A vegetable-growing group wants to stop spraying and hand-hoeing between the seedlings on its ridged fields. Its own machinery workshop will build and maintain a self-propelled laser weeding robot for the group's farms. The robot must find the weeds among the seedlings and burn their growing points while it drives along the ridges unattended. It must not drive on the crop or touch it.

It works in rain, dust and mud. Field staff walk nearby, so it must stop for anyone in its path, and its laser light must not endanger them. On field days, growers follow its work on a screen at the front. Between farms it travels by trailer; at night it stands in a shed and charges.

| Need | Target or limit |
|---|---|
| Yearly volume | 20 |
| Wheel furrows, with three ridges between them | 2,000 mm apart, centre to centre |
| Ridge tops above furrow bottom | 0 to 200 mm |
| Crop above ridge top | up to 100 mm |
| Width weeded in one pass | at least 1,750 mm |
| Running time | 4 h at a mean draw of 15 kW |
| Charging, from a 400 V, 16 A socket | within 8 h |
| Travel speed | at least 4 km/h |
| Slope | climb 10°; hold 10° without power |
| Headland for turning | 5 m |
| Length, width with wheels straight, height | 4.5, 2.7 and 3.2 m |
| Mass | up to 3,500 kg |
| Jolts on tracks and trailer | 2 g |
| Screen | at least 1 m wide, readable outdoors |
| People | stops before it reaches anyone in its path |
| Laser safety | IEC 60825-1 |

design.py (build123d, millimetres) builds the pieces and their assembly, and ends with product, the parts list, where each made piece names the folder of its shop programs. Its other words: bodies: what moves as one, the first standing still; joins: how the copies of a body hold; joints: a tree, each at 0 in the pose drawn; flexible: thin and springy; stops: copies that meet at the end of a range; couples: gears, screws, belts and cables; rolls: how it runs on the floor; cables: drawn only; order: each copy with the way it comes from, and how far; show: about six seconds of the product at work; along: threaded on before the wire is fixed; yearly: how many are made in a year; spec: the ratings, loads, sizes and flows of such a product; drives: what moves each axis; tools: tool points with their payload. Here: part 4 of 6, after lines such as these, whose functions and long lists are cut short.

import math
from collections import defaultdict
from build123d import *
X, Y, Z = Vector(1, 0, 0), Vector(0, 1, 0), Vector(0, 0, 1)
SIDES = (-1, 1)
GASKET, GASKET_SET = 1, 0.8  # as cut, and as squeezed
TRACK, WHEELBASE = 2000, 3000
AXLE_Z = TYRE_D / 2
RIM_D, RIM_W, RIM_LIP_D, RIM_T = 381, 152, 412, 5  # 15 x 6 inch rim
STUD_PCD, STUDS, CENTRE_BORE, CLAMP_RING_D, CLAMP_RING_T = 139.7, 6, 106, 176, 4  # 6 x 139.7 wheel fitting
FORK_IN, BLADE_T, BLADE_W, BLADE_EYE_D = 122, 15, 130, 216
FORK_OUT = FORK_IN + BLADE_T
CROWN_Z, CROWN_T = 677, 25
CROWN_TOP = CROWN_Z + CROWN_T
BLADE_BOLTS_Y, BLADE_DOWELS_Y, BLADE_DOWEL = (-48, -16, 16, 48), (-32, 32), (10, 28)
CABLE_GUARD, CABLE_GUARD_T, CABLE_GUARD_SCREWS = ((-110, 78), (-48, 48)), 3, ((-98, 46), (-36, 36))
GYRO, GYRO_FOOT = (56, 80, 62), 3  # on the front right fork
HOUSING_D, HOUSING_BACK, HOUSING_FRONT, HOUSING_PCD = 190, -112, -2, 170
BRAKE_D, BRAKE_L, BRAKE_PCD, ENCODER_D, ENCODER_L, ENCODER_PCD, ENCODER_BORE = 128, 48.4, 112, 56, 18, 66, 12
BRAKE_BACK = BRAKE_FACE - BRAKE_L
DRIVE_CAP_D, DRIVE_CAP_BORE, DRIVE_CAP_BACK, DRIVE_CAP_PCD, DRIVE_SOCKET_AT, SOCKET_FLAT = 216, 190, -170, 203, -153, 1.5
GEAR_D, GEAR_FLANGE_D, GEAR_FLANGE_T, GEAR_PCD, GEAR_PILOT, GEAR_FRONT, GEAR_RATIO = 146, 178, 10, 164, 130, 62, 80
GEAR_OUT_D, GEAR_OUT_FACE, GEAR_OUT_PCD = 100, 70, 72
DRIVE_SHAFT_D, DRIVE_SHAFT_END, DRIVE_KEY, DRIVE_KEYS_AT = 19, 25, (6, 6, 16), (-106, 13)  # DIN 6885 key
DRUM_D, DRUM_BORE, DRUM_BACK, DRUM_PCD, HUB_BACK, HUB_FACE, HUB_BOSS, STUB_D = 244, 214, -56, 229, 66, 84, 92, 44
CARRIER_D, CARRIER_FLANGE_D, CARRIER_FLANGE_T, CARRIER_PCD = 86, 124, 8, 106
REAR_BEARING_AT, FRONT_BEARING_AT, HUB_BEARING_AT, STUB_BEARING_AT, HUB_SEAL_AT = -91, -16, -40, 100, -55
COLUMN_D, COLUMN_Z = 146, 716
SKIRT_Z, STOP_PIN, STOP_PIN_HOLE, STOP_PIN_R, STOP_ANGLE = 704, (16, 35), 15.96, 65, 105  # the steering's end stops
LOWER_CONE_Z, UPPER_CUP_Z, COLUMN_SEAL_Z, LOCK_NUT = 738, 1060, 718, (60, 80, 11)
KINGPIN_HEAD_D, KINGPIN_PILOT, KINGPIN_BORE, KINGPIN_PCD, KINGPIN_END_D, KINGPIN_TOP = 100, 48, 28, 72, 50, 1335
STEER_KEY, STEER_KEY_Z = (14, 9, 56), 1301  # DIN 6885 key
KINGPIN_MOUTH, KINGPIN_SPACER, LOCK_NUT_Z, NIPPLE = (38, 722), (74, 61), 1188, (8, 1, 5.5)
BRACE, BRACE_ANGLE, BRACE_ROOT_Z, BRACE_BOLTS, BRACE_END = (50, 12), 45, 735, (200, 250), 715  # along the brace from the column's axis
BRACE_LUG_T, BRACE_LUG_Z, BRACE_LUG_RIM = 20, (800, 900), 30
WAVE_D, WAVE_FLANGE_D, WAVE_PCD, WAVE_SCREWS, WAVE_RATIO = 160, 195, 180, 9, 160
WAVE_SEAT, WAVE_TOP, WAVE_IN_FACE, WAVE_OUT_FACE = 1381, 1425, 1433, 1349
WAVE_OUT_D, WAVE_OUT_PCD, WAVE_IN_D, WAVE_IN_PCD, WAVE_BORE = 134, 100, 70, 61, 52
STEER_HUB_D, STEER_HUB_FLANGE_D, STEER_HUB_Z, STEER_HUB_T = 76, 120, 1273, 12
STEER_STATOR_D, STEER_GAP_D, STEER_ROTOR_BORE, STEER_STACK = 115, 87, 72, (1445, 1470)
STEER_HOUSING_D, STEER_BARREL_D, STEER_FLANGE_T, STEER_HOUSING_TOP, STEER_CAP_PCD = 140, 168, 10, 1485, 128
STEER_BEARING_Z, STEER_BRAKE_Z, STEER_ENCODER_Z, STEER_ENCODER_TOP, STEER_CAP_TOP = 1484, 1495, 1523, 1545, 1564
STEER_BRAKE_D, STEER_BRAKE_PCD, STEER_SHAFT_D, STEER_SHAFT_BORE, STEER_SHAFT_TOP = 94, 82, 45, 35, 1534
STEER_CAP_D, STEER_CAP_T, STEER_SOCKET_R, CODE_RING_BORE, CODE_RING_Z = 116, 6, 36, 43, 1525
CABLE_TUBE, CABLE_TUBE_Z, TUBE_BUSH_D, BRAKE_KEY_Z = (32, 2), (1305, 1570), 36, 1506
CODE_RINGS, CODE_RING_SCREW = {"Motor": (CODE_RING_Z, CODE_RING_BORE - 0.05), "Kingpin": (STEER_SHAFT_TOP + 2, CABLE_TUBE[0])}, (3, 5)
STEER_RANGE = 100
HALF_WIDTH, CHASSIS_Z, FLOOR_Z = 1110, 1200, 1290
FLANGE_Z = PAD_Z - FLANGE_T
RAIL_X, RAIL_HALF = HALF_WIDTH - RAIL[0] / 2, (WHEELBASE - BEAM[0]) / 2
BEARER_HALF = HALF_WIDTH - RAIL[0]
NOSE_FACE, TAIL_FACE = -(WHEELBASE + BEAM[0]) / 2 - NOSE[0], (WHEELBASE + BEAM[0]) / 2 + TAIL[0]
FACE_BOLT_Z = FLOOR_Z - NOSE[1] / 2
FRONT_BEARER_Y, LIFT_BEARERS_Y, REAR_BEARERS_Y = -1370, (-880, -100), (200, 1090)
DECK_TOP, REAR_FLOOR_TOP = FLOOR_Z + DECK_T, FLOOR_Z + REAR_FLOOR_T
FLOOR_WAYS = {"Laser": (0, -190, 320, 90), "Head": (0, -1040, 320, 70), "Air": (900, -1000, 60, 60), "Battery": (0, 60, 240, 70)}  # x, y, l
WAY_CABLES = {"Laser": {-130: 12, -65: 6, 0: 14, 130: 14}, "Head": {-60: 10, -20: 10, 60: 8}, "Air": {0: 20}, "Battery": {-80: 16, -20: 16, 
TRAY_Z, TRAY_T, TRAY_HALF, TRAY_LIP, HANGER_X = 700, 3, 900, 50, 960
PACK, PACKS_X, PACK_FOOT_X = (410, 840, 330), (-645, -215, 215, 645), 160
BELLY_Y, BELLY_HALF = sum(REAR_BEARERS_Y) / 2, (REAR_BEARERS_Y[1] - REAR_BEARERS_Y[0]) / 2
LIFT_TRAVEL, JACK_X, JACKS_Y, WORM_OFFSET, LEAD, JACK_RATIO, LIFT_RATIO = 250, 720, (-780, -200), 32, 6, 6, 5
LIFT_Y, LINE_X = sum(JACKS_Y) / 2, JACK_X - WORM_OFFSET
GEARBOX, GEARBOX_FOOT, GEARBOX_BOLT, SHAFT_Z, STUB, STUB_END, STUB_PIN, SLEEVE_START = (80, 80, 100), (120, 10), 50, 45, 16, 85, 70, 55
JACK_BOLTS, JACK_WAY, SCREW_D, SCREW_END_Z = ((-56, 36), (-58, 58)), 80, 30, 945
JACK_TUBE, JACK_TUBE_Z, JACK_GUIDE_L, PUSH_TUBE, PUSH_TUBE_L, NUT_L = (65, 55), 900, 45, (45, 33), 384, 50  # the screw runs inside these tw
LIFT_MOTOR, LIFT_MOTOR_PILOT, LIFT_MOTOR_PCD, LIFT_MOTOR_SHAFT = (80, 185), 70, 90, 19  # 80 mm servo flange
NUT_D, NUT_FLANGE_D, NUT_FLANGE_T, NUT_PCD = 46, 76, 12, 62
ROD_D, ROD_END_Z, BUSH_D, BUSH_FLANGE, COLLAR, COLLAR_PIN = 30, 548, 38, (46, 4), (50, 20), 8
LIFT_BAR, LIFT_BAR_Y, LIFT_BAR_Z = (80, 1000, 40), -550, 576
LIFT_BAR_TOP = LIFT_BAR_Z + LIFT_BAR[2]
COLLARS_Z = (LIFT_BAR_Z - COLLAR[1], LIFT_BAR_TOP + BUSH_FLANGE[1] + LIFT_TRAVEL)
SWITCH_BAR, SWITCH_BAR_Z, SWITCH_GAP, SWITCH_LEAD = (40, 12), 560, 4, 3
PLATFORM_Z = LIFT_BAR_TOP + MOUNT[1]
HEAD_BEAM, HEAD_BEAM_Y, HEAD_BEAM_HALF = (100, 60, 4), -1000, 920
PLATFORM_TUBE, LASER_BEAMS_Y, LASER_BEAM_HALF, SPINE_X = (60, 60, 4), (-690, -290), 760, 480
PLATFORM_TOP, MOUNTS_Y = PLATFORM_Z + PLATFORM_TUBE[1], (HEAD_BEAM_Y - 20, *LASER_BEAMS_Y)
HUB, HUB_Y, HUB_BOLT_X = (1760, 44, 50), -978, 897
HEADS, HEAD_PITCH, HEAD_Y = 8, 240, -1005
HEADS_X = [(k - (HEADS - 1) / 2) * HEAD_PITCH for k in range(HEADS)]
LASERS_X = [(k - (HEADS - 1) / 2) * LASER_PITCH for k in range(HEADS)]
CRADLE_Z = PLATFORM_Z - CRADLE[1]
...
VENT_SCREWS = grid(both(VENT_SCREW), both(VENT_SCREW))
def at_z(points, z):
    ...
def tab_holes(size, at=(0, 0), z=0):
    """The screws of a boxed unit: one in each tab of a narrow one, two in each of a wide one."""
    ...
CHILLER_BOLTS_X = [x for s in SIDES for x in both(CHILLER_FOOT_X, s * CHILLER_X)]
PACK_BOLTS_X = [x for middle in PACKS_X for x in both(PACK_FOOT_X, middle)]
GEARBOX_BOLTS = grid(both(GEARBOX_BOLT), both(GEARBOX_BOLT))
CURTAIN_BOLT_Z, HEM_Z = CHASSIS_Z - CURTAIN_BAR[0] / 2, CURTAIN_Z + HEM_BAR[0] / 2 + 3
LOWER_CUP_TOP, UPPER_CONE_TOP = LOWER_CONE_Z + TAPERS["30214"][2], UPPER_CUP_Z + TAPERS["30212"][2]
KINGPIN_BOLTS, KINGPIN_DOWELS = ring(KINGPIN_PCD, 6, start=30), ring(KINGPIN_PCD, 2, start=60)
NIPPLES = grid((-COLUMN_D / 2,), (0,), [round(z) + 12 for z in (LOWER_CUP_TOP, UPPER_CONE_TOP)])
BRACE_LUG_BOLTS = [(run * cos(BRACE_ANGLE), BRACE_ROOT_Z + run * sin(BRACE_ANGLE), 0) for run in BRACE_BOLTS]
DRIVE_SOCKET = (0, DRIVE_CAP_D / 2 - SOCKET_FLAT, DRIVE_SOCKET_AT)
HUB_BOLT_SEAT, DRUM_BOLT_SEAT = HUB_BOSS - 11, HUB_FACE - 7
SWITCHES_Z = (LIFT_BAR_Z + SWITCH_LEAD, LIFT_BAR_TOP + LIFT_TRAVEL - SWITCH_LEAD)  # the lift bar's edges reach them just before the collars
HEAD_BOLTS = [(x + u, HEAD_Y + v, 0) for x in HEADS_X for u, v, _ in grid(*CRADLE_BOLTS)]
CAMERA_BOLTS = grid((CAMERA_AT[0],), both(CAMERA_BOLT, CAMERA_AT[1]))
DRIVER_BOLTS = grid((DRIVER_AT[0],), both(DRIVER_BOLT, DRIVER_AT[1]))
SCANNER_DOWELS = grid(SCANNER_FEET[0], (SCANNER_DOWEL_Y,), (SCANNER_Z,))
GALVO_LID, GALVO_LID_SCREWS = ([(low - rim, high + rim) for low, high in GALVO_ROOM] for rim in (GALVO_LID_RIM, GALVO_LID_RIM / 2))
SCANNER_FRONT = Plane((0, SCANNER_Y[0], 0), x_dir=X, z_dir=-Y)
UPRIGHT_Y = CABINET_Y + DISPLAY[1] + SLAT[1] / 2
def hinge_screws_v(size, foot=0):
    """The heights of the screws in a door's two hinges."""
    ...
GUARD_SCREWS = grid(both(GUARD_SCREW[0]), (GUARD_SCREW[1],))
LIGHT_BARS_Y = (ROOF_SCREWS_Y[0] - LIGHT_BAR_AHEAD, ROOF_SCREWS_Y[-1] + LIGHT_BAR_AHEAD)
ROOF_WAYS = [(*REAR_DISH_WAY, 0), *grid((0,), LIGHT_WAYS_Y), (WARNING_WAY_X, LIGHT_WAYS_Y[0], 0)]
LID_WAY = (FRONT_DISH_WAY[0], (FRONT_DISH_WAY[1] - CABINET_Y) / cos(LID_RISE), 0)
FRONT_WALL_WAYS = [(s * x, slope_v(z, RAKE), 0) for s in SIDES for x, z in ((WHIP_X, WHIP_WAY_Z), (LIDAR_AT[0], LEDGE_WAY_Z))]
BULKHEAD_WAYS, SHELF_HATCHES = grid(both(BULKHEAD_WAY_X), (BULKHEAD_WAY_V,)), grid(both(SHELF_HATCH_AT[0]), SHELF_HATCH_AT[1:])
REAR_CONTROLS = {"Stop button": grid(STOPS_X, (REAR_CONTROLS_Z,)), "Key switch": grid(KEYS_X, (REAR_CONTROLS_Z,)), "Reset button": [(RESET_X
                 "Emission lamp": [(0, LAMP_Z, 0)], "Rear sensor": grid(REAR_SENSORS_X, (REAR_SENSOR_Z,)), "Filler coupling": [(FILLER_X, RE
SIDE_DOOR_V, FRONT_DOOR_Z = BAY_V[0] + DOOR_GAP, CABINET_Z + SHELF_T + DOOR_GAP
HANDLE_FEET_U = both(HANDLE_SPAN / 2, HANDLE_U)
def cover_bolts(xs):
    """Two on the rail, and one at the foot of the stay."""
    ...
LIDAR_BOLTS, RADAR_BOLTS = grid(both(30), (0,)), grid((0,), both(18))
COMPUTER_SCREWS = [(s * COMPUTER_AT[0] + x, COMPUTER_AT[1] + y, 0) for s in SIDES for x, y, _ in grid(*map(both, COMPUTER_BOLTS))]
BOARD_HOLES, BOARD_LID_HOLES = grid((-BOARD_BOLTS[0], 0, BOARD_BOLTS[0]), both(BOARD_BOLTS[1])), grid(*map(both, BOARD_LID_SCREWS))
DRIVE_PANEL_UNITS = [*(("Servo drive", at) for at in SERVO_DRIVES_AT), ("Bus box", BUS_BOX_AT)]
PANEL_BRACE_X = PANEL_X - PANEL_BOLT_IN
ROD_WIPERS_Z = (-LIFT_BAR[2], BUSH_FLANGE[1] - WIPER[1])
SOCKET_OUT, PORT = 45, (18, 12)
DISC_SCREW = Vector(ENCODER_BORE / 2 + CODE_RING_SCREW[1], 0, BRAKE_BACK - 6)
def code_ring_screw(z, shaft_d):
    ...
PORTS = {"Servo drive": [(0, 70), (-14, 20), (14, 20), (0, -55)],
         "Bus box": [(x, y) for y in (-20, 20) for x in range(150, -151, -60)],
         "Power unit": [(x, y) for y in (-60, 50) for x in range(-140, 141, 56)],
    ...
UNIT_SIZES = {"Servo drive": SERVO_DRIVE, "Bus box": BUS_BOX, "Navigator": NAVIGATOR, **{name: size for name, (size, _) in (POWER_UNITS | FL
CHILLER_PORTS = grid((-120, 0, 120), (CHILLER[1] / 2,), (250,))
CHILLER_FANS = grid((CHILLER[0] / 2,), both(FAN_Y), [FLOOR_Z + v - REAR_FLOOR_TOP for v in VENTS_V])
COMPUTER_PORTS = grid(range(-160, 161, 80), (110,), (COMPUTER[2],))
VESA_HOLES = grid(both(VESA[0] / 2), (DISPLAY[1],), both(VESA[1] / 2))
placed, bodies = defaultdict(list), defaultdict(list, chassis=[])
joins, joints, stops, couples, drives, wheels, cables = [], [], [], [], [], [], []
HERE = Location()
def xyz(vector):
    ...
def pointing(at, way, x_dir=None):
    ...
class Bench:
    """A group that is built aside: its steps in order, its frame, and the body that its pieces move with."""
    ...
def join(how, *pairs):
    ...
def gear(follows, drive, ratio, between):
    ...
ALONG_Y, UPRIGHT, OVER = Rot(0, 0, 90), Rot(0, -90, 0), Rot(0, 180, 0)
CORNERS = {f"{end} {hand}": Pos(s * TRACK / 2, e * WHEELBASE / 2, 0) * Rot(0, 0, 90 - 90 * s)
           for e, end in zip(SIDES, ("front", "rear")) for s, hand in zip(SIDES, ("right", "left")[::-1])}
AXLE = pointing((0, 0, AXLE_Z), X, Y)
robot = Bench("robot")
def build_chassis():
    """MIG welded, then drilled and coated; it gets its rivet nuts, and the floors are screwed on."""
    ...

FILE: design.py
def build_leg(corner):
    fork = f"{corner} steering"
    leg = Bench(f"{corner} leg", CORNERS[corner])
    column = leg.put("Column")
    collar = leg.put("Column flange", Pos(0, 0, FLANGE_Z), weld=column)
    inward = leg.local(Y * -math.copysign(1, leg.frame.position.Y))
    brace_face = BEARER_HALF - TRACK / 2
    lug = pointing((brace_face - BRACE[1] - BRACE_LUG_T / 2, 0, 0), inward.cross(Z), inward) * Pos(0, 0, -BRACE_LUG_T / 2)
    leg.put("Brace lug", lug, inward, weld=column)
    leg.put("Leg dowel", [Pos(x, y, FLANGE_Z) for x, y, _ in LEG_DOWELS], press=collar)
    leg.put("Grease nipple", [pointing(p, -X) for p in NIPPLES], -X, 10)
    lower = leg.unit([(f"Lower {name}", Pos(0, 0, LOWER_CUP_TOP) * OVER, body) for name, body in (("cup", None), ("cone", fork))], -Z)
    leg.put("Column seal", Pos(0, 0, COLUMN_SEAL_Z), -Z, press=column)
    upper = leg.unit([(f"Upper {name}", Pos(0, 0, UPPER_CUP_Z), body) for name, body in (("cup", None), ("cone", fork))], Z, 150)
    kingpin = leg.put("Kingpin", HERE, -Z, 650, fork)
    join("press", (lower[0], column), (upper[0], column), (lower[1], kingpin))
    leg.put("Kingpin spacer", HERE, Z, 270, fork)
    leg.put("Lock nut", Pos(0, 0, LOCK_NUT_Z), Z, 170, fork)
    leg.put("Steering key", Pos(key_floor(STEER_KEY, KINGPIN_END_D), 0, STEER_KEY_Z), X, 20, fork, press=kingpin)
    leg.put("Cable tube", HERE, Z, 50, fork, glue=kingpin)
    leg.put("Crown dowel", [Pos(x, y, CROWN_TOP - 12) for x, y, _ in KINGPIN_DOWELS], -Z, 30, fork, press=kingpin)
    leg.put("Kingpin grommet", Pos(0, 0, KINGPIN_MOUTH[1]), -Z, 60, fork, press=kingpin)
    yoke = leg.aside("fork", body=fork)
    crown = yoke.put("Fork crown", Pos(0, 0, CROWN_Z))
    yoke.put("Inner blade", AXLE * Pos(0, 0, -FORK_OUT), -Z, weld=crown)
    yoke.put("Stop pin", Pos(STOP_PIN_R, 0, COLUMN_Z - 2 - STOP_PIN[1]), Z, 40, press=crown)
    yoke.put("Blade dowel", [pointing((FORK_IN - BLADE_DOWEL[1] / 2, y, CROWN_Z + CROWN_T / 2), X) for y in BLADE_DOWELS_Y], X, 30, press=crown)
    leg.take(yoke, -Z, 40)
    leg.screws("Screw M12x40", at_z(KINGPIN_BOLTS, CROWN_Z), -Z, fork)
    leg.put("Cable guard", Pos(0, 0, CROWN_Z - CABLE_GUARD_T), -Z, 40, fork)
    leg.screws("Button screw M6x10", grid(*CABLE_GUARD_SCREWS, (CROWN_Z - CABLE_GUARD_T,)), -Z, fork)
    leg.hinge(fork, "chassis", (0, 0, UPPER_CUP_Z), Z, range=[-STEER_RANGE, STEER_RANGE])
    site = Bench(corner, CORNERS[corner])
    site.steps = robot.steps
    site.take(leg, -Z, 420)
    for s in SIDES:
        site.screws("Screw M16x40", [p for p in at_z(LEG_BOLTS, FLANGE_Z) if s * p[1] > 0], -Z, then=[s * 50 * Y, 400 * X])
    site.screws("Screw M16x30", [brace_face * X + run * inward + z * Z for run, z, _ in BRACE_LUG_BOLTS], X)
    build_steering_drive(site, fork)
    build_wheel(site, fork)


def build_steering_drive(site, fork):
    spinning = f"{fork} rotor"
    drive = site.aside("steering drive")
    _, output, generator = drive.unit([("Wave case", HERE, None), ("Wave output", HERE, fork), ("Wave generator", HERE, spinning)])
    drive.put("Steering hub", HERE, -Z, 20, fork)
    drive.screws("Screw M8x25", ring(WAVE_OUT_PCD, 6, WAVE_OUT_FACE - STEER_HUB_T), -Z, fork)
    housing = drive.put("Steering housing")
    stator = drive.put("Steering stator", glue=housing)
    core = drive.aside("rotor", body=spinning)
    shaft = core.put("Steering shaft")
    rotor = core.put("Steering rotor", glue=shaft)
    drive.take(core)
    drive.screws("Screw M4x45", ring(WAVE_IN_PCD, 4, STEER_STACK[1]), Z, spinning)
    inner, _ = drive.bearing("Steering", STEER_BEARING_Z, Z, 60, spinning, None)
    drive.put("Steering shield")
    drive.put("Drive key", Pos(key_floor(DRIVE_KEY, STEER_SHAFT_D), 0, BRAKE_KEY_Z), [8 * X, 60 * Z], body=spinning, press=shaft)
    site.take(drive, Z, 320)
    site.screws("Screw M6x35", ring(WAVE_PCD, WAVE_SCREWS, WAVE_SEAT + STEER_FLANGE_T), Z)
    site.unit([("Steering brake", HERE, None), ("Steering brake disc", HERE, spinning)])
    for (name, seat), body in zip(CODE_RINGS.items(), (spinning, fork)):
        site.put(f"{name} code ring", body=body)
        site.put("Set screw M3x5", pointing(code_ring_screw(*seat), X), X, 10, body)
    site.put("Steering encoder")
    site.screws("Screw M4x60", ring(STEER_BRAKE_PCD, 3, STEER_ENCODER_TOP), Z)
    top = site.aside("steering cap")
    cap = top.put("Steering cap")
    top.put("Tube bush", Pos(0, 0, STEER_CAP_TOP), Z, 20, press=cap)
    top.put("Motor socket", Pos(-STEER_SOCKET_R, 0, STEER_CAP_TOP), Z, 14)
    site.take(top)
    site.screws("Screw M5x25", ring(STEER_CAP_PCD, 4, STEER_BRAKE_Z + STEER_CAP_T, 45), Z)
    join("press", (inner, shaft))
    site.hinge(spinning, "chassis", (0, 0, STEER_BEARING_Z), Z)
    gear(spinning, fork, -WAVE_RATIO, [generator, output])
    drives.append({"joint": fork, "by": [stator, rotor], "rated": 400, "peak": 880, "speed": 45, "brake": True})


def build_wheel(site, fork):
    wheel = f"{site.name} wheel"
    spinning = f"{wheel} rotor"
    drive = site.aside("wheel drive", AXLE, fork)
    housing = drive.put("Drive housing")
    front = drive.bearing("Front", FRONT_BEARING_AT, -Z, 120, spinning, None)
    stator = drive.put("Drive stator", HERE, -Z, glue=housing)
    core = drive.aside("rotor", body=spinning)
    shaft = core.put("Drive shaft")
    rotor = core.put("Drive rotor", HERE, -Z, 130, glue=shaft)
    drive.take(core, -Z, 150)
    rear = drive.bearing("Rear", REAR_BEARING_AT, -Z, 80, spinning, None)
    drive.put("Bearing spring", HERE, -Z)
    drive.put("Drive shield", HERE, -Z)
    for z, out in zip(DRIVE_KEYS_AT, (-60 * Z, 30 * Z)):
        drive.put("Drive key", Pos(key_floor(DRIVE_KEY, DRIVE_SHAFT_D), 0, z), [8 * X, out], body=spinning, press=shaft)
    drive.unit([("Wheel brake", HERE, None), ("Wheel brake disc", HERE, spinning)], -Z)
    drive.screws("Screw M6x60", ring(BRAKE_PCD, 3, BRAKE_BACK, 30), -Z)
    drive.put("Wheel encoder disc", HERE, -Z, body=spinning)
    drive.put("Set screw M3x5", pointing(DISC_SCREW, X), X, 10, spinning)
    drive.put("Wheel encoder", HERE, -Z)
    drive.screws("Screw M3x8", ring(ENCODER_PCD, 2, BRAKE_BACK - 3), -Z)
    _, sun, output = drive.unit([("Reducer case", HERE, None), ("Reducer input", HERE, spinning), ("Reducer output", HERE, wheel)])
    drive.screws("Screw M6x20", ring(GEAR_PCD, 8, HOUSING_FRONT + GEAR_FLANGE_T), Z)
    hub = drive.aside("hub", body=wheel)
    drum = hub.put("Hub drum")
    large = hub.bearing("Hub", HUB_BEARING_AT, -Z, 60, fork, None)
    hub.put("Hub seal", Pos(0, 0, HUB_SEAL_AT), -Z, press=drum)
    drive.take(hub, Z, 150)
    hub_disc = drive.put("Hub disc", body=wheel)
    drive.screws("Screw M10x25", ring(GEAR_OUT_PCD, 6, HUB_BOLT_SEAT), Z, wheel)
    drive.screws("Screw M6x20", ring(DRUM_PCD, 8, DRUM_BOLT_SEAT, 22.5), Z, wheel)
    drive.put("Wheel stud", [Pos(p) for p in ring(STUD_PCD, STUDS, HUB_BACK + 41)], Z, 25, wheel)
    axle = site.aside("axle", AXLE, fork)
    axle.steps = robot.steps
    axle.take(drive, Z, 320)
    away = axle.local(Y * site.frame.position.Y / 3)
    axle.screws("Screw M10x45", ring(HOUSING_PCD, 6, -FORK_OUT), -Z, then=[-25 * Z, away])
    axle.put("Cap gasket", Pos(0, 0, -FORK_OUT - GASKET), -Z, 40)
    axle.put("Drive cap", HERE, -Z, 40)
    axle.screws("Screw M5x45", ring(DRIVE_CAP_PCD, 6, DRIVE_CAP_BACK), -Z)
    axle.put("Motor socket", pointing(DRIVE_SOCKET, Y), [20 * Y, away])
    outward = axle.way(Z)[0] > 0
    tyre, _ = axle.unit([("Tyre", HERE if outward else OVER, wheel), ("Rim", HERE, wheel)], Z, 300)
    axle.put("Wheel clamp ring", Pos(0, 0, HUB_FACE + RIM_T), body=wheel)
    axle.put("Wheel nut", [Pos(p) for p in ring(STUD_PCD, STUDS, HUB_FACE + RIM_T + CLAMP_RING_T)], Z, 20, wheel)
    stub = axle.bearing("Stub", STUB_BEARING_AT, Z, 40, wheel, None)
    axle.put("Outer blade", Pos(0, 0, FORK_IN))
    axle.screws("Screw M10x35", grid(BLADE_BOLTS_Y, (CROWN_Z + CROWN_T / 2 - AXLE_Z,), (FORK_OUT,)), Z)
    axle.put("Bearing carrier")
    if site.name == "front right":
        axle.put("Fork gyro", Pos(0, 0, FORK_OUT + CARRIER_FLANGE_T))
        axle.screws("Screw M8x25", ring(CARRIER_PCD, 4, FORK_OUT + CARRIER_FLANGE_T + GYRO_FOOT, 45), Z)
    else:
        axle.screws("Screw M8x20", ring(CARRIER_PCD, 4, FORK_OUT + CARRIER_FLANGE_T, 45), Z)
    join("press", (front[0], shaft), (front[1], housing), (rear[0], shaft), (large[1], drum), (stub[0], hub_disc))
    axis = Z if outward else -Z
    axle.hinge(wheel, fork, (0, 0, 0), axis)
    axle.hinge(spinning, fork, (0, 0, REAR_BEARING_AT), axis)
    gear(spinning, wheel, GEAR_RATIO, [sun, output])
    drives.append({"joint": wheel, "by": [stator, rotor], "rated": 720, "peak": 1350, "speed": 225, "brake": True})
    wheels.append([wheel, tyre])


def build_lift():
    """Guide rods, and the train of gearboxes, shafts and jacks, which is pinned together and lowered onto the deck."""
    rods = grid(both(JACK_X), LIFT_BEARERS_Y)
    guides = robot.put("Guide rod", [Pos(p) for p in rods], -Z)
    robot.screws("Screw M12x35", at_z(rods, DECK_TOP), Z)
    upper_collars = collars(rods, guides, COLLARS_Z[1])
    train = Bench("lift drive", Pos(0, LIFT_Y, DECK_TOP))
    across, motor_at = "lift cross shaft", Pos(0, 0, GEARBOX[2])

    def sleeve(piece, middle, way, span, body, inner):
        shaft = train.put(piece, pointing(middle, way, Z), way, 40, body)
        train.put("Spring pin", Pos(middle - way * (span / 2 - STUB_PIN)), Z, 30, body, press=[shaft, inner])
        return shaft

    _, pinion, through = train.unit([("Centre gearbox", HERE, None), ("Centre gearbox input", HERE, "lift rotor"), ("Centre gearbox output", pointing(SHAFT_Z * Z, X, Z), across)])
    motor = train.unit([("Lift motor", motor_at, None), ("Lift motor shaft", motor_at, "lift rotor")], Z, 50)
    train.screws("Screw M6x20", ring(LIFT_MOTOR_PCD, 4, GEARBOX[2] + 10, 45), Z)
    bolts, span = list(GEARBOX_BOLTS), LIFT_Y - JACKS_Y[0]
    for s, hand in zip(SIDES, ("left", "right")):
        line, box = f"{hand} lift shaft", Vector(s * LINE_X, 0, SHAFT_Z)
        shaft = sleeve("Cross shaft", Vector(s * LINE_X / 2, 0, SHAFT_Z), s * X, LINE_X, across, through)
        bevel = f"{hand.capitalize()} bevel gearbox"
        _, stub, output = train.unit([(bevel, Pos(box.X, 0, 0) * Rot(0, 0, 90 * s), None), (f"{bevel} input", pointing(box, -s * X, Z), across),
                                      (f"{bevel} output", pointing(box, Y, Z), line)], s * X, 40)
        train.put("Spring pin", Pos(box - s * STUB_PIN * X), Z, 30, across, press=[shaft, stub])
        bolts += [(box.X + x, y, 0) for x, y, _ in GEARBOX_BOLTS]
        for e, end in zip(SIDES, ("front", "rear")):
            turning, jack = f"{end} {hand} lift screw", Pos(s * JACK_X, e * span, 0) * Rot(0, 0, 90 - 90 * s)
            shaft = sleeve("Line shaft", box + e * span / 2 * Y, e * Y, span, line, output)
            case, worm, screw, nut, wiper = train.unit([("Jack case", jack, None), ("Jack worm", pointing(box + e * span * Y, Y, Z), line), ("Jack screw", jack, turning),
                                                        ("Jack nut", jack * Pos(0, 0, LIFT_BAR_TOP - DECK_TOP), "platform"),
                                                        ("Jack wiper", jack * Pos(0, 0, JACK_TUBE_Z - DECK_TOP), None)], e * Y, 40)
            join("press", (wiper, case))
            train.put("Spring pin", Pos(box + e * (span - STUB_PIN) * Y), Z, 30, line, press=[shaft, worm])
            bolts += [(s * (JACK_X + x), e * span + y, 0) for x, y, _ in grid(*JACK_BOLTS)]
            train.hinge(turning, "chassis", jack.position, Z)
            gear(turning, "lift", -360 / LEAD, [screw, nut])
            if e < 0:
                gear(line, turning, s * JACK_RATIO, [worm, screw])
        train.hinge(line, "chassis", box, Y)
    gear(across, line, 1, [stub, output])
    gear("lift rotor", across, LIFT_RATIO, [pinion, through])
    train.hinge(across, "chassis", SHAFT_Z * Z, X)
    train.hinge("lift rotor", "chassis", GEARBOX[2] * Z, Z)
    robot.take(train, Z, 800)
    robot.screws("Screw M8x20", [(x, LIFT_Y + y, DECK_TOP + GEARBOX_FOOT[1]) for x, y, _ in bolts], Z)
    bars, bushes = build_platform()
    for s, e, _ in grid(SIDES, SIDES):
        heads = [(s * JACK_X + u, y + v, LIFT_BAR_TOP + NUT_FLANGE_T) for y in JACKS_Y for u, v, _ in ring(NUT_PCD, 4, start=45) if e * v > 0]
        robot.screws("Screw M6x25", heads, Z, "platform", [40 * Z, e * 10 * Y, s * 600 * X])
    lower_collars = collars(rods, guides, COLLARS_Z[0])
    robot.put("Limit switch", [pointing((SWITCH_X, LIFT_BEARERS_Y[1], z), X) for z in SWITCHES_Z], X, 30)
    robot.put("Switch nut", [pointing((SWITCH_BAR_X + SWITCH_BAR[1], LIFT_BEARERS_Y[1], z), X) for z in SWITCHES_Z], X, 40)
    joints.append({"name": "lift", "type": "slide", "on": "chassis", "moves": "platform", "at": [-JACK_X, LIFT_BEARERS_Y[0], LIFT_BAR_TOP], "axis": [0, 0, 1], "range": [0, LIFT_TRAVEL]})
    stops.extend([{"joint": "lift", "at": 0, "between": [bars[0], lower_collars[0]]}, {"joint": "lift", "at": LIFT_TRAVEL, "between": [bushes[0], upper_collars[0]]}])
    drives.append({"joint": "lift", "by": motor, "rated": 8000, "peak": 12000, "speed": 10, "brake": True})


SWITCH_X, SWITCH_BAR_X = (JACK_X + LIFT_BAR[0] / 2 + gap for gap in (SWITCH_GAP, 12))


def collars(rods, guides, z):
    """Each is pinned through its rod, so that it stops the jacks at their full force."""
    names = robot.put("Stop collar", [Pos(x, y, z) for x, y, _ in rods], -Z, z + COLLAR[1] - ROD_END_Z + 10)
    for (x, y, _), collar, guide in zip(rods, names, guides):
        way = Y if y > LIFT_Y else -Y
        robot.put("Collar pin", pointing((x, y, z + COLLAR[1] / 2), way), [60 * way, (ROD_END_Z - 60 - z) * Z, -200 * way, -300 * Z], press=[collar, guide])
    return names


def build_platform():
    platform, middle = Bench("platform", body="platform"), PLATFORM_Z + PLATFORM_TUBE[1] / 2
    beams = [platform.put("Head beam", Pos(0, HEAD_BEAM_Y, middle))]
    for piece, y in zip(("Front spine", "Rear spine"), LASER_BEAMS_Y):
        spines = platform.put(piece, [Pos(x, 0, middle) * ALONG_Y for x in both(SPINE_X)], Y, weld=beams[-1])
        beams.append(platform.put("Laser beam", Pos(0, y, middle), Y, weld=spines))
    platform.put("Camera arm", [Pos(x, 0, LEAD_ARM_Z) for x in LEADS_X], -Y, weld=beams[0])
    platform.rivet_nuts(5, grid(both(HUB_BOLT_X), (HUB_Y,), (PLATFORM_TOP,)), Z, beams[0])
    for y, beam in zip(LASER_BEAMS_Y, beams[1:]):
        platform.rivet_nuts(8, grid(LASERS_X, (y,), (PLATFORM_TOP,)), Z, beam)
    for number, x in enumerate(HEADS_X, 1):
        platform.take(build_head(number, x), -Z)
    platform.screws("Screw M6x12", at_z(HEAD_BOLTS, PLATFORM_Z + HEAD_BEAM[2]), Z, then=[60 * Z])
    bars, bushes = [], []
    for x in both(JACK_X):
        side = platform.aside("left bar" if x < 0 else "right bar")
        bars.append(side.put("Lift bar", Pos(x, LIFT_BAR_Y, LIFT_BAR_Z)))
        bushes += side.put("Guide bush", [Pos(x, y, LIFT_BAR_TOP) for y in LIFT_BEARERS_Y], press=bars[-1])
        for y, bush in zip(LIFT_BEARERS_Y, bushes[-2:]):
            for z, way in zip(ROD_WIPERS_Z, (-Z, Z)):
                side.put("Rod wiper", Pos(x, y, LIFT_BAR_TOP + z), way, 10, press=bush)
        side.put("Rubber mount", [Pos(x, y, LIFT_BAR_TOP) for y in MOUNTS_Y], Z, 25)
        platform.take(side, -Z, 300)
    platform.screws("Screw M10x16", grid(both(JACK_X), MOUNTS_Y, (PLATFORM_Z + PLATFORM_TUBE[2],)), Z, then=[60 * Z])
    clipped = [HEADS_X[k] + CLIP_X for k in (0, 2, 5, 7)]
    clips = platform.put("Pipe clip", [Pos(x, HEAD_Y, 0) for x in clipped], -Z)
    platform.screws("Screw M5x12", grid(clipped, (HEAD_Y + CLIP_BOLT_Y,), (CRADLE_Z - 5,)), -Z)
    pipe = platform.put("Air pipe", Pos(0, HEAD_Y + AIR_PIPE_Y, AIR_PIPE_Z), X, 2 * AIR_PIPE_HALF + 50, clamp=clips)
    platform.put("Pipe plug", pointing((-AIR_PIPE_HALF, HEAD_Y + AIR_PIPE_Y, AIR_PIPE_Z), -X), -X, 30, glue=pipe)
    platform.put("Hose coupling", pointing((AIR_PIPE_HALF, HEAD_Y + AIR_PIPE_Y, AIR_PIPE_Z), X), X, 40, press=pipe)
    platform.put("Leading camera", [Pos(x, LEAD_Y, LEAD_ARM_Z + LEAD_ARM[1]) for x in LEADS_X])
    platform.screws("Screw M4x16", grid(LEADS_X, both(CAMERA_BOLT, LEAD_Y), (LEAD_ARM_Z,)), -Z)
    platform.put("Head hub", Pos(0, HUB_Y, PLATFORM_TOP))
    platform.screws("Screw M5x16", grid(both(HUB_BOLT_X), (HUB_Y,), (PLATFORM_TOP + 3,)), Z)
    platform.put("Laser", [Pos(x, LIFT_Y, PLATFORM_TOP) for x in LASERS_X])
    platform.screws("Screw M8x25", grid(LASERS_X, LASER_BEAMS_Y, (PLATFORM_TOP + 6,)), Z)
    robot.take(platform, -Z, 420)
    return bars, bushes


def build_head(number, x):
    head = Bench(f"head {number}", Pos(x, HEAD_Y, 0), "platform")
    head.put("Head cradle")
    scanner, back = head.aside("scanner"), SCANNER_Y[1]
    housing = scanner.put("Scanner housing")
    scanner.put("Scanner dowel", [Pos(x, y, z - SCANNER_DOWEL[1] / 2) for x, y, z in SCANNER_DOWELS], -Z, 20, press=housing)
    # The beam comes forward from the collimator; the X mirror turns it across the rows, and the Y mirror down through the lens.
    for axis, at, way, across in (("X", (-MIRROR_GAP, 0, POCKET_Z), Z, X), ("Y", (0, -GALVO_REACH, MIRROR_Z), -Y, Z)):
        name, seat = f"scanner {number} {axis}", pointing(at, way, across)
        galvo = scanner.unit([("Galvanometer", seat, None), (f"{axis} mirror", pointing(at, way, X) * Rot(0, 0, -45), name)], way, 130)
        scanner.screws("Screw M3x10", [(seat * Pos(p)).position for p in grid((0,), both(GALVO_BOLT), (GALVO_FLANGE[2],))], way)
        scanner.hinge(name, "platform", at, way, range=[-MIRROR_RANGE, MIRROR_RANGE])
        drives.append({"joint": name, "by": galvo, "rated": 0.02, "peak": 0.1, "speed": 6000, "brake": False})
    scanner.put("Scanner driver", Pos(*DRIVER_AT, POCKET_Z))
    scanner.screws("Screw M3x14", at_z(DRIVER_BOLTS, POCKET_Z + 8), Z)
    scanner.put("Collimator", pointing((-MIRROR_GAP, back, MIRROR_Z), Y), Y, 15)
    scanner.put("Head socket", pointing((HEAD_SOCKET_AT[0], back, HEAD_SOCKET_AT[1]), Y), Y, 12)
    scanner.put("Scanner gasket", Pos(0, 0, SCANNER_TOP))
    scanner.put("Scanner lid", Pos(0, 0, SCANNER_TOP + GASKET_SET))
    scanner.screws("Screw M4x12", at_z(LID_SCREWS, SCANNER_TOP + GASKET_SET + LID_T), Z)
    scanner.put("Galvo gasket", SCANNER_FRONT.location, -Y)
    scanner.put("Galvo lid", SCANNER_FRONT.offset(GASKET_SET).location, -Y)
    scanner.screws("Screw M4x12", [SCANNER_FRONT.from_local_coords(p) for p in grid(*GALVO_LID_SCREWS, (GASKET_SET + LID_T,))], -Y)
    head.take(scanner, [10 * Z, -320 * Y])
    head.screws("Screw M4x12", grid(*SCANNER_FEET, (CRADLE_Z + FOOT_SINK[1],)), -Z)
    head.put("Scan lens", Pos(0, 0, CRADLE_Z), -Z)
    head.screws("Screw M5x12", at_z(LENS_BOLTS, CRADLE_Z - LENS_FLANGE[1]), -Z)
    head.put("Weed camera", Pos(*CAMERA_AT, SCANNER_Z), Y, 150)
    head.screws("Screw M4x16", at_z(CAMERA_BOLTS, CRADLE_Z), -Z)
    head.put("Strobe", [Pos(0, y, STROBE_Z) for y in STROBES_Y], -Z)
    head.screws("Screw M5x90", grid(both(STROBE_BOLT), STROBES_Y, (STROBE_Z,)), -Z)
    return head


def boxed(bench, name, at, screw="Screw M5x10", then=()):
    """A boxed unit on its tabs."""
    way = (at * Pos(Z)).position - at.position
    bench.put(name, at, [10 * way, *then] if then else way, 60)
    bench.screws(screw, [(at * Pos(p)).position for p in tab_holes(UNIT_SIZES[name], z=3)], way, then=then)


def build_equipment():
    robot.put("Battery tray", Pos(0, BELLY_Y, TRAY_Z), [5 * Z, 1700 * Y])
    robot.put("Battery pack", [Pos(x, BELLY_Y, TRAY_Z + TRAY_T) for x in PACKS_X], Y, 1700)
    for s, y in zip(SIDES, REAR_BEARERS_Y):
        robot.screws("Screw M8x30", grid(PACK_BOLTS_X, (y,), (TRAY_Z + TRAY_T + 6,)), Z, then=[s * 100 * Y, -300 * Z])


def build_electrics():
    for name, (_, at) in FLOOR_UNITS.items():
        boxed(robot, name, Pos(*at, REAR_FLOOR_TOP))
    for name, (_, at) in DECK_UNITS.items():
        boxed(robot, name, Pos(*at, DECK_TOP), "Screw M5x12")
    places = [Pos(s * CHILLER_X, BELLY_Y, REAR_FLOOR_TOP) * Rot(0, 0, 90 - 90 * s) for s in SIDES]
    chillers = robot.put("Chiller", places)
    robot.screws("Screw M8x30", grid(CHILLER_BOLTS_X, REAR_BEARERS_Y, (REAR_FLOOR_TOP + 6,)), Z)
    for s, at, chiller in zip(SIDES, places, chillers):  # each duct seals on the door round its vent, so that all the warm air leaves the body
        for k, p in enumerate(CHILLER_FANS):
            duct, fan = Bench(f"{chiller} duct {k + 1}"), at * pointing(p, X)
            _, y, z = fan.position
            seat = pointing((s * side_x(z, 2 * SKIN + DUCT_SEAL_SET), y, z), -SIDE_WALLS[s].z_dir, Y)
            pipe = duct.put(f"{list(FAN_DUCTS)[k // 2]} fan duct", fan, glue=chiller)
            collar = duct.put("Duct plate", seat, s * X, 40, weld=pipe)
            duct.put("Duct seal", seat * Pos(0, 0, SKIN), s * X, 40, glue=collar)
            robot.take(duct, s * X, 40)
    for s, piece in zip(SIDES, ("Power panel", "Drive panel")):
        panel = Bench(piece.lower(), PANELS[s].location)
        sheet = panel.put(piece)
        units = DRIVE_PANEL_UNITS if s > 0 else [(name, at) for name, (_, at) in POWER_UNITS.items()]
        panel.put("Clinch nut", [Pos(p) for name, at in units for p in tab_holes(UNIT_SIZES[name], at, PANEL_T)], Z, 70, press=sheet)
        for name, at in units:
            boxed(panel, name, Pos(*at, 0) * OVER)
        if s < 0:
            box, seat = panel.aside("interlock", Pos(*BOARD_AT, 0) * OVER), BOARD_BOX_WALL + STANDOFF_L
            box.steps = panel.steps
            box.put("Board box")
            box.put("Board standoff", [Pos(p) for p in at_z(BOARD_HOLES, BOARD_BOX_WALL)], Z, 10)
            box.put("Interlock board", Pos(0, 0, seat))
            box.screws("Screw M3x6", at_z(BOARD_HOLES, seat + BOARD[2]), Z)
            box.put("Board lid", Pos(0, 0, BOARD_BOX[2]))
            box.screws("Screw M4x12", at_z(BOARD_LID_HOLES, BOARD_BOX[2] + BOARD_LID_T), Z)
        robot.take(panel)
        robot.screws("Screw M8x12", grid((s * PANEL_BRACE_X,), [PANEL_Y + u for u in PANEL_BOLTS_U], (DECK_TOP + PANEL_T,)), Z)
    for s, y, _ in grid(SIDES, both((PANEL[0] - PANEL_T) / 2, PANEL_Y)):  # two braces cross, one on each face of the side lips
        low, high = (Vector(e * s * PANEL_BRACE_X, y + s * PANEL_T / 2, DECK_TOP + v) for e, v in zip(SIDES, PANEL_BRACE_V))
        robot.put("Panel brace", pointing((low + high) / 2, s * Y, high - low), [s * 10 * Y, 900 * Z])
        robot.screws("Screw M6x12", [p - s * PANEL_T * Y for p in (low, high)], -s * Y, then=[-s * 30 * Y, 900 * Z])


def hinge_seats(size, hand):
    return [Pos(hand * (size[0] + DOOR_GAP), v, -HINGE_OUT) * Rot(-90, 0, 0) for v in (HINGE_INSET, size[1] - HINGE_INSET)]


def seal_opening(opening, kind, size, mullion, rails, jambs):
    """The doors' lips squeeze these strips by a third."""
    half = size[0] + 1.5 * DOOR_GAP
    opening.put(f"{kind} seal", Pos(0, 0, SKIN + SLAT[1] - SEAL_STRIP[1]), -Z, 40, glue=mullion)
    for at, rail in zip((Pos(0, -DOOR_GAP), Pos(0, size[1] + DOOR_GAP) * Rot(0, 0, 180)), rails):
        opening.put(f"{kind} sill strip", at, -Z, 40, glue=rail)
    for hand, jamb in zip(SIDES, jambs):
        opening.put(f"{kind} jamb strip", Pos(hand * half, size[1] / 2) * Rot(0, 0, 90 * hand), [-hand * 15 * X, -40 * Z], glue=jamb)


def hang_doors(opening, kind, size, latch_v, way_out=None):
    """Each door is fitted out on the bench and screwed into its opening; then its latch gets the cam.
    Its two torque hinges hold 7 N m at any angle; on a slope of 10 degrees a side door pulls with 4."""
    for hand, side in zip(SIDES, ("Right", "Left")):
        name, middle = f"{opening.name} {side.lower()} door", (size[0] + DOOR_GAP) / 2
        at, latch, pivot = Pos(hand * middle, 0, 0), f"{name} latch", (2 * hand * middle, size[1] / 2, -HINGE_OUT)
        door = opening.aside(side.lower(), at, name)
        door.put(f"{side} {kind} door")
        for seat in hinge_seats(size, hand):
            leaf, foot = door.unit([(f"{side} hinge leaf", at.inverse() * seat, None), (f"{side} hinge foot", at.inverse() * seat, "chassis")], -Z, 20)
        door.screws("Tapping screw 4.8x13", grid((hand * (middle - HINGE_SCREW),), hinge_screws_v(size), (-HINGE_LEAF[1],)), -Z)
        for v in VENTS_V * (kind == "vented"):
            vent = door.put("Vent", Pos(0, v - SIDE_DOOR_V, 0) * OVER, -Z, 20)
            door.screws("Tapping screw 4.8x9.5", [(x, y + v - SIDE_DOOR_V, -VENT_T) for x, y, _ in VENT_SCREWS], -Z)
            if abs(door.frame.position.Y - BELLY_Y) > CHILLER[1] / 2:  # the vents that let air in
                door.put("Filter frame", Pos(0, v - SIDE_DOOR_V, 0), Z, 40, glue=vent)
        if kind == "cabinet":
            ends = [Vector(hand * (u - middle), HANDLE_Z - FRONT_DOOR_Z, 0) for u in HANDLE_FEET_U]
            door.unit([("Handle bar", Pos((ends[0] + ends[1]) / 2), None), *(("Handle foot", Pos(p), None) for p in ends)], -Z)
            door.screws("Screw M6x16", [p + SKIN * Z for p in ends], Z)
        seat = Pos(hand * (LATCH_U - middle), latch_v, 0) * Rot(0, 0, 90 + 90 * hand)
        case, handle = door.unit([("Latch case", seat, None), ("Latch handle", seat, latch)], -Z, 60)
        door.put("Latch nut", seat * Pos(0, 0, SKIN), Z, 60)
        opening.take(door, -Z)
        opening.screws("Tapping screw 4.8x13", grid((hand * (2 * middle + HINGE_SCREW),), hinge_screws_v(size), (-HINGE_LEAF[1],)), -Z)
        door.steps = opening.steps
        door.put("Latch cam", seat, [60 * Z, *way_out(door, seat.position + 80 * Z)] if way_out else Z, 60, latch)
        opening.hinge(name, "chassis", pivot, -hand * Y, range=[0, DOOR_RANGE], after={latch: 90}, holds_by=[leaf, foot])
        door.hinge(latch, name, seat.position, Z, range=[0, 90], holds_by=[handle, case])
        stops.extend({"joint": name, "at": end, "between": [leaf, foot]} for end in (0, DOOR_RANGE))
        stops.extend({"joint": latch, "at": end, "between": [handle, case]} for end in (0, 90))

def build_body():
    """The frame is MIG welded, skins are stitched to it; it is coated, gets its doors, and is lowered onto the chassis."""
    shell, sides, feet = Bench("body"), {}, []
    for s, hand in zip(SIDES, ("left", "right")):
        wall = sides[s] = Bench(f"{hand} side", SIDE_WALLS[s].location)

        def lying(v):
            return Pos(-s * sum(FRAME_Y) / 2, v, SLAT_DEPTH)

        def standing(y, depth):
            return Pos(-s * y, 0, depth) * ALONG_Y

        sill = wall.sill = wall.put("Sill", lying(BAY_V[0] - SLAT[0] / 2))
        stiles = wall.stiles = [wall.put(piece, standing(y, SLAT_DEPTH), weld=sill) for piece, y in zip(("Stile", "Wide stile", "Wide stile", "Stile"), STILES_Y)]
        wall.head = wall.put("Head rail", lying(BAY_V[1] + HEAD_RAIL[0] / 2), weld=stiles[:-1])
        wall.mullions = wall.put("Mullion", [standing(y, SLAT_DEPTH + SLAT[1]) for y in BAYS_Y], weld=[sill, wall.head])
        wall.posts = wall.put("Side post", [standing(y, POST_DEPTH) for y in STILES_Y[1:]], weld=[sill, wall.head])
        join("weld", *zip(wall.posts, stiles[1:]))
        wall.skin = wall.put("Side skin", HERE if s < 0 else Pos(0, 0, SKIN) * OVER, -Z, weld=[sill, wall.head])
        shell.take(wall, s * X)
        if s < 0:
            bows = [shell.put("Roof bow", Pos(0, y, BOW_Z + POST[1] / 2), X, weld=other) for y, other in zip(BOWS_Y, [wall.head, *wall.posts])]
        else:
            join("weld", *zip(bows, [wall.head, *wall.posts]))
    front_posts = shell.put("Front post", [FRONT_WALL.location * Pos(x, 0, FRONT_POST_DEPTH) * ALONG_Y for x in both(FRONT_POST_X)[::-1]], -Y, weld=bows[0])
    for s, front_post in zip(SIDES, front_posts):
        inward = Rot(0, 0, 90 + 90 * s)
        spots = [Pos(s * RAIL_X, y, FLOOR_Z) * ALONG_Y for y in STILES_Y[1:3]] + [Pos(s * RAIL_X, REAR_FOOT_Y, FLOOR_Z) * inward, Pos(s * FRONT_POST_X, FRONT_FOOT_Y, FLOOR_Z) * inward]
        for at, post, clear in zip(spots, [*sides[s].posts, front_post], [(-s * 90, 0, 0), (-s * 90, 0, 0), (-s * 60, -60, 0), (0, 140, 0)]):
            shell.put("Post foot", at, -Z, weld=post)
            feet.append(([(at * Pos(step, 0, FOOT_T)).position for step in FOOT_BOLTS], Vector(clear)))
    shell.put("Purlin", [Pos(x, 0, ROOF_Z - POST[1] / 2) * ALONG_Y for x in both(PURLIN_X)], weld=bows)
    front = shell.put("Front wall", FRONT_WALL.location, -Y, weld=front_posts)
    rear_posts, stud = [wall.posts[-1] for wall in sides.values()], pointing((0, TAIL_FACE - POST[0], REAR_RAIL_Z), -Y, -X)
    rail = shell.put("Rear rail", Pos(0, STILES_Y[-1], REAR_RAIL_Z), Y, weld=rear_posts)
    shell.put("Rear wall", REAR_WALL.location, Y, weld=[bows[-1], rail, *rear_posts])
    shell.put("Earth stud", stud, [-100 * Y, -400 * Z], weld=rail)
    shell.put("Aerial bracket", [Pos(x, front_y(z), z) * OVER for x, z in AERIALS], -Y, weld=front)
    shell.put("Sensor ledge", [Pos(0, 0, LEDGE_Z), Pos(0, 0, LEDGE_Z + LEDGE_T) * OVER], -Y, weld=front)
    openings = []
    for s, wall in sides.items():
        for k, (y, bay) in enumerate(zip(BAYS_Y, ("front", "middle", "rear"))):
            opening = wall.aside(bay, Pos(-s * y, SIDE_DOOR_V, 0))
            opening.steps, frame = shell.steps, (wall.mullions[k], (wall.sill, wall.head), wall.stiles[k:k + 2][::-s])
            openings.append((opening, "vented" if k else "plain", frame))
    shell.earth(stud)
    for piece, ways in (("Wall grommet", FRONT_WALL_WAYS), ("Bulkhead grommet", BULKHEAD_WAYS)):
        shell.put(piece, [FRONT_WALL.location * Pos(p) for p in ways], -FRONT_WALL.z_dir, 15, snap=front)
    for opening, kind, frame in openings:
        seal_opening(opening, "Door", SIDE_DOOR, *frame)
        hang_doors(opening, kind, SIDE_DOOR, SIDE_LATCH_V - SIDE_DOOR_V)
    robot.take(shell, Z, 1500)
    for points, clear in feet:
        robot.screws("Screw M8x25", points, Z, then=[40 * Z, clear, 1600 * Z])


AERIALS = [(-WHIP_X, WHIP_Z), (WHIP_X, WHIP_Z), FRONT_MAST_AT]
AERIAL_SEATS = [Vector(x, front_y(z) - BRACKET_HOLE, z) for x, z in AERIALS]
MAST_SEATS = [AERIAL_SEATS[2], Vector(*REAR_MAST_AT, ROOF_TOP)]
PUCK_SEAT = pointing((*PUCK_AT, roof_z(PUCK_AT[0]) + ROOF_T / cos(ROOF_FALL)), (sin(ROOF_FALL), 0, cos(ROOF_FALL)))


def build_cabinet():
    """TIG welded, ground flush and coated; it is bolted to the nose rail and the front posts."""
    cabinet = Bench("cabinet")
    floor = cabinet.put("Cabinet floor", Pos(0, 0, CABINET_Z))
    mullion = cabinet.put("Cabinet mullion", CABINET_FACE.location * Pos(0, 0, SLAT_DEPTH + SLAT[1]) * ALONG_Y, weld=floor)
    jambs = cabinet.put("Cabinet jamb", [CABINET_FACE.location * Pos(x, 0, SLAT_DEPTH) * ALONG_Y for x in both((CABINET_OPENING + SLAT[0]) / 2)], weld=floor)
    shelf = cabinet.put("Cabinet shelf", Pos(0, 0, SHELF_Z), weld=[mullion, *jambs])
    rail = cabinet.put("Shelf rail", Pos(0, UPRIGHT_Y, SHELF_Z - POST[1] / 2), Y, 400, weld=shelf)
    cheeks = [cabinet.put(f"{side} cheek", pointing((s * CABINET_HALF, 0, 0), -s * X, -s * Y), s * X, weld=[floor, shelf, rail]) for s, side in zip(SIDES, ("Left", "Right"))]
    bars = [cabinet.put("Cheek bar", FRONT_WALL.location * Pos(-s * FRONT_POST_X, CHEEK_BAR_V, -CHEEK_BAR[1]) * ALONG_Y, Y, weld=cheek) for s, cheek in zip(SIDES, cheeks)]
    back = pointing((0, NOSE_FACE, 0), -Y, X)
    back_plate = cabinet.put("Cabinet back", back, Y, weld=[floor, *cheeks])
    uprights = cabinet.put("Display upright", [CABINET_FACE.location * Pos(x, 0, UPRIGHT_Y - CABINET_Y) * ALONG_Y for x in both(VESA[0] / 2)], weld=shelf)
    cabinet.put("Cabinet face", CABINET_FACE.location, -Y, weld=cheeks + jambs)
    lid = cabinet.put("Cabinet lid", CABINET_LID.location, weld=cheeks + uprights)
    opening = cabinet.aside("front", CABINET_FACE.location * Pos(0, FRONT_DOOR_Z, 0))
    opening.steps = cabinet.steps
    for s, bar in zip(SIDES, bars):
        cabinet.rivet_nuts(6, [FRONT_WALL.from_local_coords((-s * FRONT_POST_X, v)) for v in CHEEK_SCREWS_V], FRONT_WALL.z_dir, bar)
    cabinet.rivet_nuts(6, grid(REAR_CURTAIN_BOLTS_X, (NOSE_FACE,), (FRONT_CURTAIN_BOLT_Z,)), Y, back_plate)
    cabinet.put("Wall grommet", CABINET_LID.location * Pos(LID_WAY) * Pos(0, 0, SKIN) * OVER, CABINET_LID.z_dir, 15, snap=lid)
    cabinet.put("Hatch guard", [Pos(p) for p in at_z(SHELF_HATCHES, SHELF_Z)], [15 * Z, 500 * Y], glue=shelf)
    boxed(cabinet, "Navigator", back * Pos(0, NAVIGATOR_Z, BACK_T), then=[-100 * Y, 300 * X, -500 * Y])
    screen = cabinet.aside("display", Pos(0, CABINET_Y, DISPLAY_Z))
    display = screen.put("Display")
    screen.put("Display seal", HERE, -Y, 20, glue=display)
    cabinet.take(screen, -Y, 120)
    cabinet.screws("Screw M8x16", [(x, UPRIGHT_Y - SLAT[1] / 2 + SLAT[2], DISPLAY_Z + z) for x, _, z in VESA_HOLES], Y, then=[30 * Y])
    dome = pointing((0, CABINET_Y, DOME_Z), -Y, X)
    cabinet.unit([("Dome camera", dome, None), ("Dome window", dome, None)], -Y)
    cabinet.screws("Screw M5x10", grid(both(DOME_BOLT), (CABINET_Y + SKIN,), (DOME_Z,)), Y)
    robot.take(cabinet, -Y, 300)
    for s in SIDES:
        robot.screws("Screw M10x25", grid([s * x for x in CABINET_BOLTS_X[2:]], (NOSE_FACE - BACK_T,), (FACE_BOLT_Z,)), -Y, then=[-s * 100 * X, -600 * Y])
        robot.put("Computer", Pos(s * COMPUTER_AT[0], COMPUTER_AT[1], CABINET_Z + SHELF_T), [10 * Z - s * 100 * X, -420 * Y])
    robot.screws("Screw M6x12", at_z(COMPUTER_SCREWS, CABINET_Z), -Z)
    robot.screws("Screw M6x20", [FRONT_WALL.from_local_coords(p) for p in grid(both(FRONT_POST_X), CHEEK_SCREWS_V, (SKIN + POST[2],))], FRONT_WALL.z_dir,
                 then=[50 * FRONT_WALL.z_dir, 150 * Y, 1500 * Z])
    opening.steps = robot.steps

    def through_floor(door, point):
        return [door.local(Vector(0, COMPUTER_AT[1], door.point(point).Z) - door.point(point)), door.local(-700 * Z)]

    seal_opening(opening, "Cabinet door", FRONT_DOOR, mullion, (floor, shelf), jambs)
    hang_doors(opening, "cabinet", FRONT_DOOR, FRONT_LATCH_Z - FRONT_DOOR_Z, through_floor)
    breather = Bench("cabinet vent", Pos(0, COMPUTER_AT[1], CABINET_Z))
    vent = breather.put("Vent", OVER)
    breather.put("Filter frame", glue=vent)
    robot.take(breather, -Z, 40)
    robot.screws("Tapping screw 4.8x9.5", [(x, COMPUTER_AT[1] + y, CABINET_Z - VENT_T) for x, y, _ in VENT_SCREWS], -Z)


def build_fittings():
    robot.put("Whip aerial", [Pos(p) for p in AERIAL_SEATS[:2]], Z, 20)
    robot.put("Dish mast", Pos(MAST_SEATS[0]), Z, 20)
    robot.put("Thin nut", [Pos(p - Z * (BRACKET[2] + 6)) for p in AERIAL_SEATS], -Z, 15)
    for s in SIDES:
        lidar, radar = (Pos(s * x, y, LEDGE_Z + LEDGE_T) for x, y in (LIDAR_AT, RADAR_AT))
        robot.unit([("Lidar", lidar, None), ("Lidar window", lidar, None)], -Y)
        robot.put("Side sensor", radar, s * X)
        robot.screws("Screw M5x10", [(at * Pos(p) * Pos(0, 0, -LEDGE_T)).position for at, bolts in ((lidar, LIDAR_BOLTS), (radar, RADAR_BOLTS)) for p in bolts], -Z)
    for piece, places in {**REAR_CONTROLS, "Charging inlet": [(INLET_X, REAR_CONTROLS_Z, 0)]}.items():
        robot.put(piece, [pointing((x, TAIL_FACE + SKIN, z), Y) for x, z, _ in places], Y, 60)
        robot.put("Inlet nut" if piece == "Charging inlet" else "Panel nut", [pointing((x, TAIL_FACE, z), -Y) for x, z, _ in places], [-100 * Y, 1500 * Z])


def build_roof():
    """Three sheets, TIG welded along the ridges, coated, fitted with their aerials, and screwed on as one."""
    sheets = Bench("roof")
    roof = sheets.put("Roof centre", Pos(0, 0, ROOF_Z))
    for s, side in zip(SIDES, ("Left", "Right")):
        sheets.put(f"{side} roof", ROOF_SLOPES[s].location, s * X, weld=roof)
    sheets.put("Roof grommet", [pointing(p, -Z) for p in at_z(ROOF_WAYS, ROOF_TOP)], Z, 15, snap=roof)
    sheets.put("Dish mast", Pos(MAST_SEATS[1]), Z, 20)
    sheets.put("Mast washer", Pos(*REAR_MAST_AT, ROOF_Z - 2.5), -Z, 15)
    sheets.put("Thin nut", Pos(*REAR_MAST_AT, ROOF_Z - 2.5 - 6), -Z, 15)
    sheets.put("Puck aerial", PUCK_SEAT, Z * cos(ROOF_FALL) + X * sin(ROOF_FALL), 20)
    sheets.put("Thin nut", PUCK_SEAT * Pos(0, 0, -ROOF_T - 6), -Z * cos(ROOF_FALL) - X * sin(ROOF_FALL), 15)
    robot.take(sheets)
    robot.put("Satellite dish", [Pos(p + MAST_L * Z) for p in MAST_SEATS], Z, 20)
    for s, wall in SIDE_WALLS.items():
        robot.screws("Tapping screw 4.8x16", [wall.from_local_coords((-s * y, EAVE_SCREW_V, -ROOF_T)) for y in EAVE_SCREWS_Y], -wall.z_dir)
        for y in both(WHEELBASE / 2):
            robot.put("Leg guard", wall.location * Pos(-s * y, 0, -GUARD_T), -wall.z_dir, 20)
            robot.screws("Tapping screw 4.8x9.5", [wall.from_local_coords((-s * y + u, v, -GUARD_T)) for u, v, _ in GUARD_SCREWS], -wall.z_dir)
    robot.screws("Tapping screw 4.8x16", grid(both(PURLIN_X), ROOF_SCREWS_Y[1:-1], (ROOF_TOP,)), Z)
    for end, y, turned in zip(("Front", "Rear"), LIGHT_BARS_Y, (0, 180)):
        at = Pos(0, y, ROOF_TOP) * Rot(0, 0, turned)
        join("glue", robot.unit([(f"{end} light bar", at, None), ("Light bar lens", at, None)]))
    robot.screws("Tapping screw 4.8x16", grid(both(PURLIN_X), (ROOF_SCREWS_Y[0], ROOF_SCREWS_Y[-1]), (ROOF_TOP + 3,)), Z)


def build_covers():
    for s, side in zip(SIDES, ("Left", "Right")):
        robot.put(f"{side} front cover", pointing((0, NOSE_FACE - COVER_T, 0), Y, -X), -Y)
        robot.screws("Button screw M6x20", [(s * x, NOSE_FACE - COVER_T, z) for x, z, _ in cover_bolts(FRONT_COVER_BOLTS_X)], -Y)
        robot.put(f"{side} rear cover", pointing((0, TAIL_FACE + COVER_T, 0), -Y, X), Y)
        robot.screws("Button screw M6x20", [(s * x, TAIL_FACE + COVER_T, z) for x, z, _ in cover_bolts(REAR_COVER_BOLTS_X)], Y)
        curtain = Bench(f"{side.lower()} curtain", pointing((s * CURTAIN_X, 0, 0), s * X, s * Y))
        curtain.put("Side curtain")
        curtain.put("Hem bar", Pos(0, HEM_Z, CURTAIN_T))
        curtain.screws("Button screw M6x10", grid(HEM_BOLTS_Y, (HEM_Z,)), -Z)
        robot.take(curtain, s * X)
        robot.put("Curtain strip", curtain.frame * Pos(0, CURTAIN_BOLT_Z, CURTAIN_T), s * X)
        robot.screws("Button screw M6x16", grid((s * (CURTAIN_X + CURTAIN_T + STRIP[1]),), CURTAIN_BOLTS_Y, (CURTAIN_BOLT_Z,)), s * X)
    behind = pointing((0, TAIL_FACE, 0), Y, -X)
    robot.put("Rear curtain", behind, Y)
    robot.put("Rear curtain strip", behind * Pos(0, FACE_BOLT_Z, CURTAIN_T), Y)
    robot.screws("Button screw M6x25", grid(REAR_CURTAIN_BOLTS_X, (TAIL_FACE + CURTAIN_T + STRIP[1],), (FACE_BOLT_Z,)), Y)
    ahead = pointing((0, NOSE_FACE, 0), Y, -X)
    robot.put("Front curtain", ahead, [30 * Y, -400 * Z])
    robot.put("Rear curtain strip", ahead * Pos(0, FRONT_CURTAIN_BOLT_Z, CURTAIN_T), [30 * Y, -400 * Z])
    robot.screws("Button screw M6x25", grid(REAR_CURTAIN_BOLTS_X, (NOSE_FACE + CURTAIN_T + STRIP[1],), (FRONT_CURTAIN_BOLT_Z,)), Y)


build_chassis()
build_equipment()
for corner in CORNERS:
    build_leg(corner)
build_lift()
build_electrics()
build_body()
build_fittings()
build_cabinet()
build_roof()
build_covers()


# ---------------------------------------------------------------- cables and hoses

POWER, SIGNAL, WATER, AIR, FIBRE = "orange rubber", "black rubber", "blue rubber", "grey rubber", "yellow plastic"
EARTH, FIBRE_BEND = "#7fae2e plastic", 50
FLOOR_LANE, LOW_LANE, MID_LANE, HIGH_LANE, CEILING_LANE = 1340, 1440, 1720, 2200, 2605
CROSS_Y, FRONT_LANE_Y, CABINET_LANE_Y, HOSE_LANE_X, DECK_LOOP_Z = -900, -1560, -1830, 190, 1205


def to(**limits):
    return limits


def cable(d, finish, start, *moves, body="chassis"):
    """Straights and bends. A move is a point, to(x=, y=, z=, body=), or axes such as "yz", along which it closes on its end in turn."""
    corners, end = [(body, Vector(start))], Vector(moves[-1])
    for move in moves:
        here = corners[-1][1]
        steps = [{axis: getattr(end, axis.upper())} for axis in move] if isinstance(move, str) else [move if isinstance(move, dict) else dict(zip("xyz", move))]
        for step in steps:
            body, there = step.get("body", body), Vector(step.get("x", here.X), step.get("y", here.Y), step.get("z", here.Z))
            if (there - here).length > 0.01:
                corners.append((body, there))
                here = there
    ways = [(b - a).normalized() for (_, a), (_, b) in zip(corners, corners[1:])]
    through = [[corners[0][0], xyz(corners[0][1]), xyz(ways[0])]]
    for (body, corner), before, after in zip(corners[1:], ways, ways[1:]):
        back = (FIBRE_BEND if finish == FIBRE else 3.2 * d) * tan(before.get_angle(after) / 2)
        through += [[body, xyz(corner - before * back), xyz(before)], [body, xyz(corner + after * back), xyz(after)]][:2 if back > 0.01 else 1]
    cables.append({"d": d, "finish": finish, "through": through + [[corners[-1][0], xyz(corners[-1][1]), xyz(ways[-1])]]})


def spot(name, point, copy=0):
    return (placed[name][copy] * Pos(point)).position


def socket(name, number, copy=0):
    return spot(name, (*PORTS[name][number], UNIT_SIZES[name][2] + PORT[1]), copy)


def terminal(number):
    """A terminal of the interlock board, and the move out of its box."""
    mouth = spot("Interlock board", (BOARD_TERMINALS_X[number], BOARD_TERMINALS_Y - 4, BOARD_WIRE_Z))
    return mouth, to(z=mouth.Z - 50 - 8 * number)


def jumper(d, finish, lane, *points):
    """From one socket of a panel out to a lane, and across to another."""
    cable(d, finish, *points[:-1], to(x=lane), to(y=points[-1].Y, z=points[-1].Z), points[-1])


def floor_way(use, number):
    """The moves to one place of a way in the floor."""
    x, y, *_ = FLOOR_WAYS[use]
    return to(y=y), to(x=x + list(WAY_CABLES[use])[number])


def bulkhead(s, number):
    """The moves from the body through one place of a way in the front wall, to a lane over the shelf's hatch."""
    u, v, _ = ring(BULKHEAD_WAY_D - 28, 10)[number]
    return to(y=FRONT_LANE_Y + 12 * number), to(x=s * (BULKHEAD_WAY_X + u), z=FLOOR_Z + BULKHEAD_WAY_V + v), to(y=CABINET_LANE_Y - 12 * number)


def chiller_port(number, copy):
    return spot("Chiller", Vector(CHILLER_PORTS[number]) + PORT[1] * Y, copy)


def computer_port(number, s):
    """Counted from the middle of the cabinet: water to the other computer, network, video, supply, water to the body."""
    return spot("Computer", Vector(COMPUTER_PORTS[::s][number]) + PORT[1] * Z, s > 0)


def down_to_computer(number, s):
    port = computer_port(number, s)
    return to(z=SHELF_Z - 80), to(x=port.X, y=port.Y, z=port.Z + 260), port
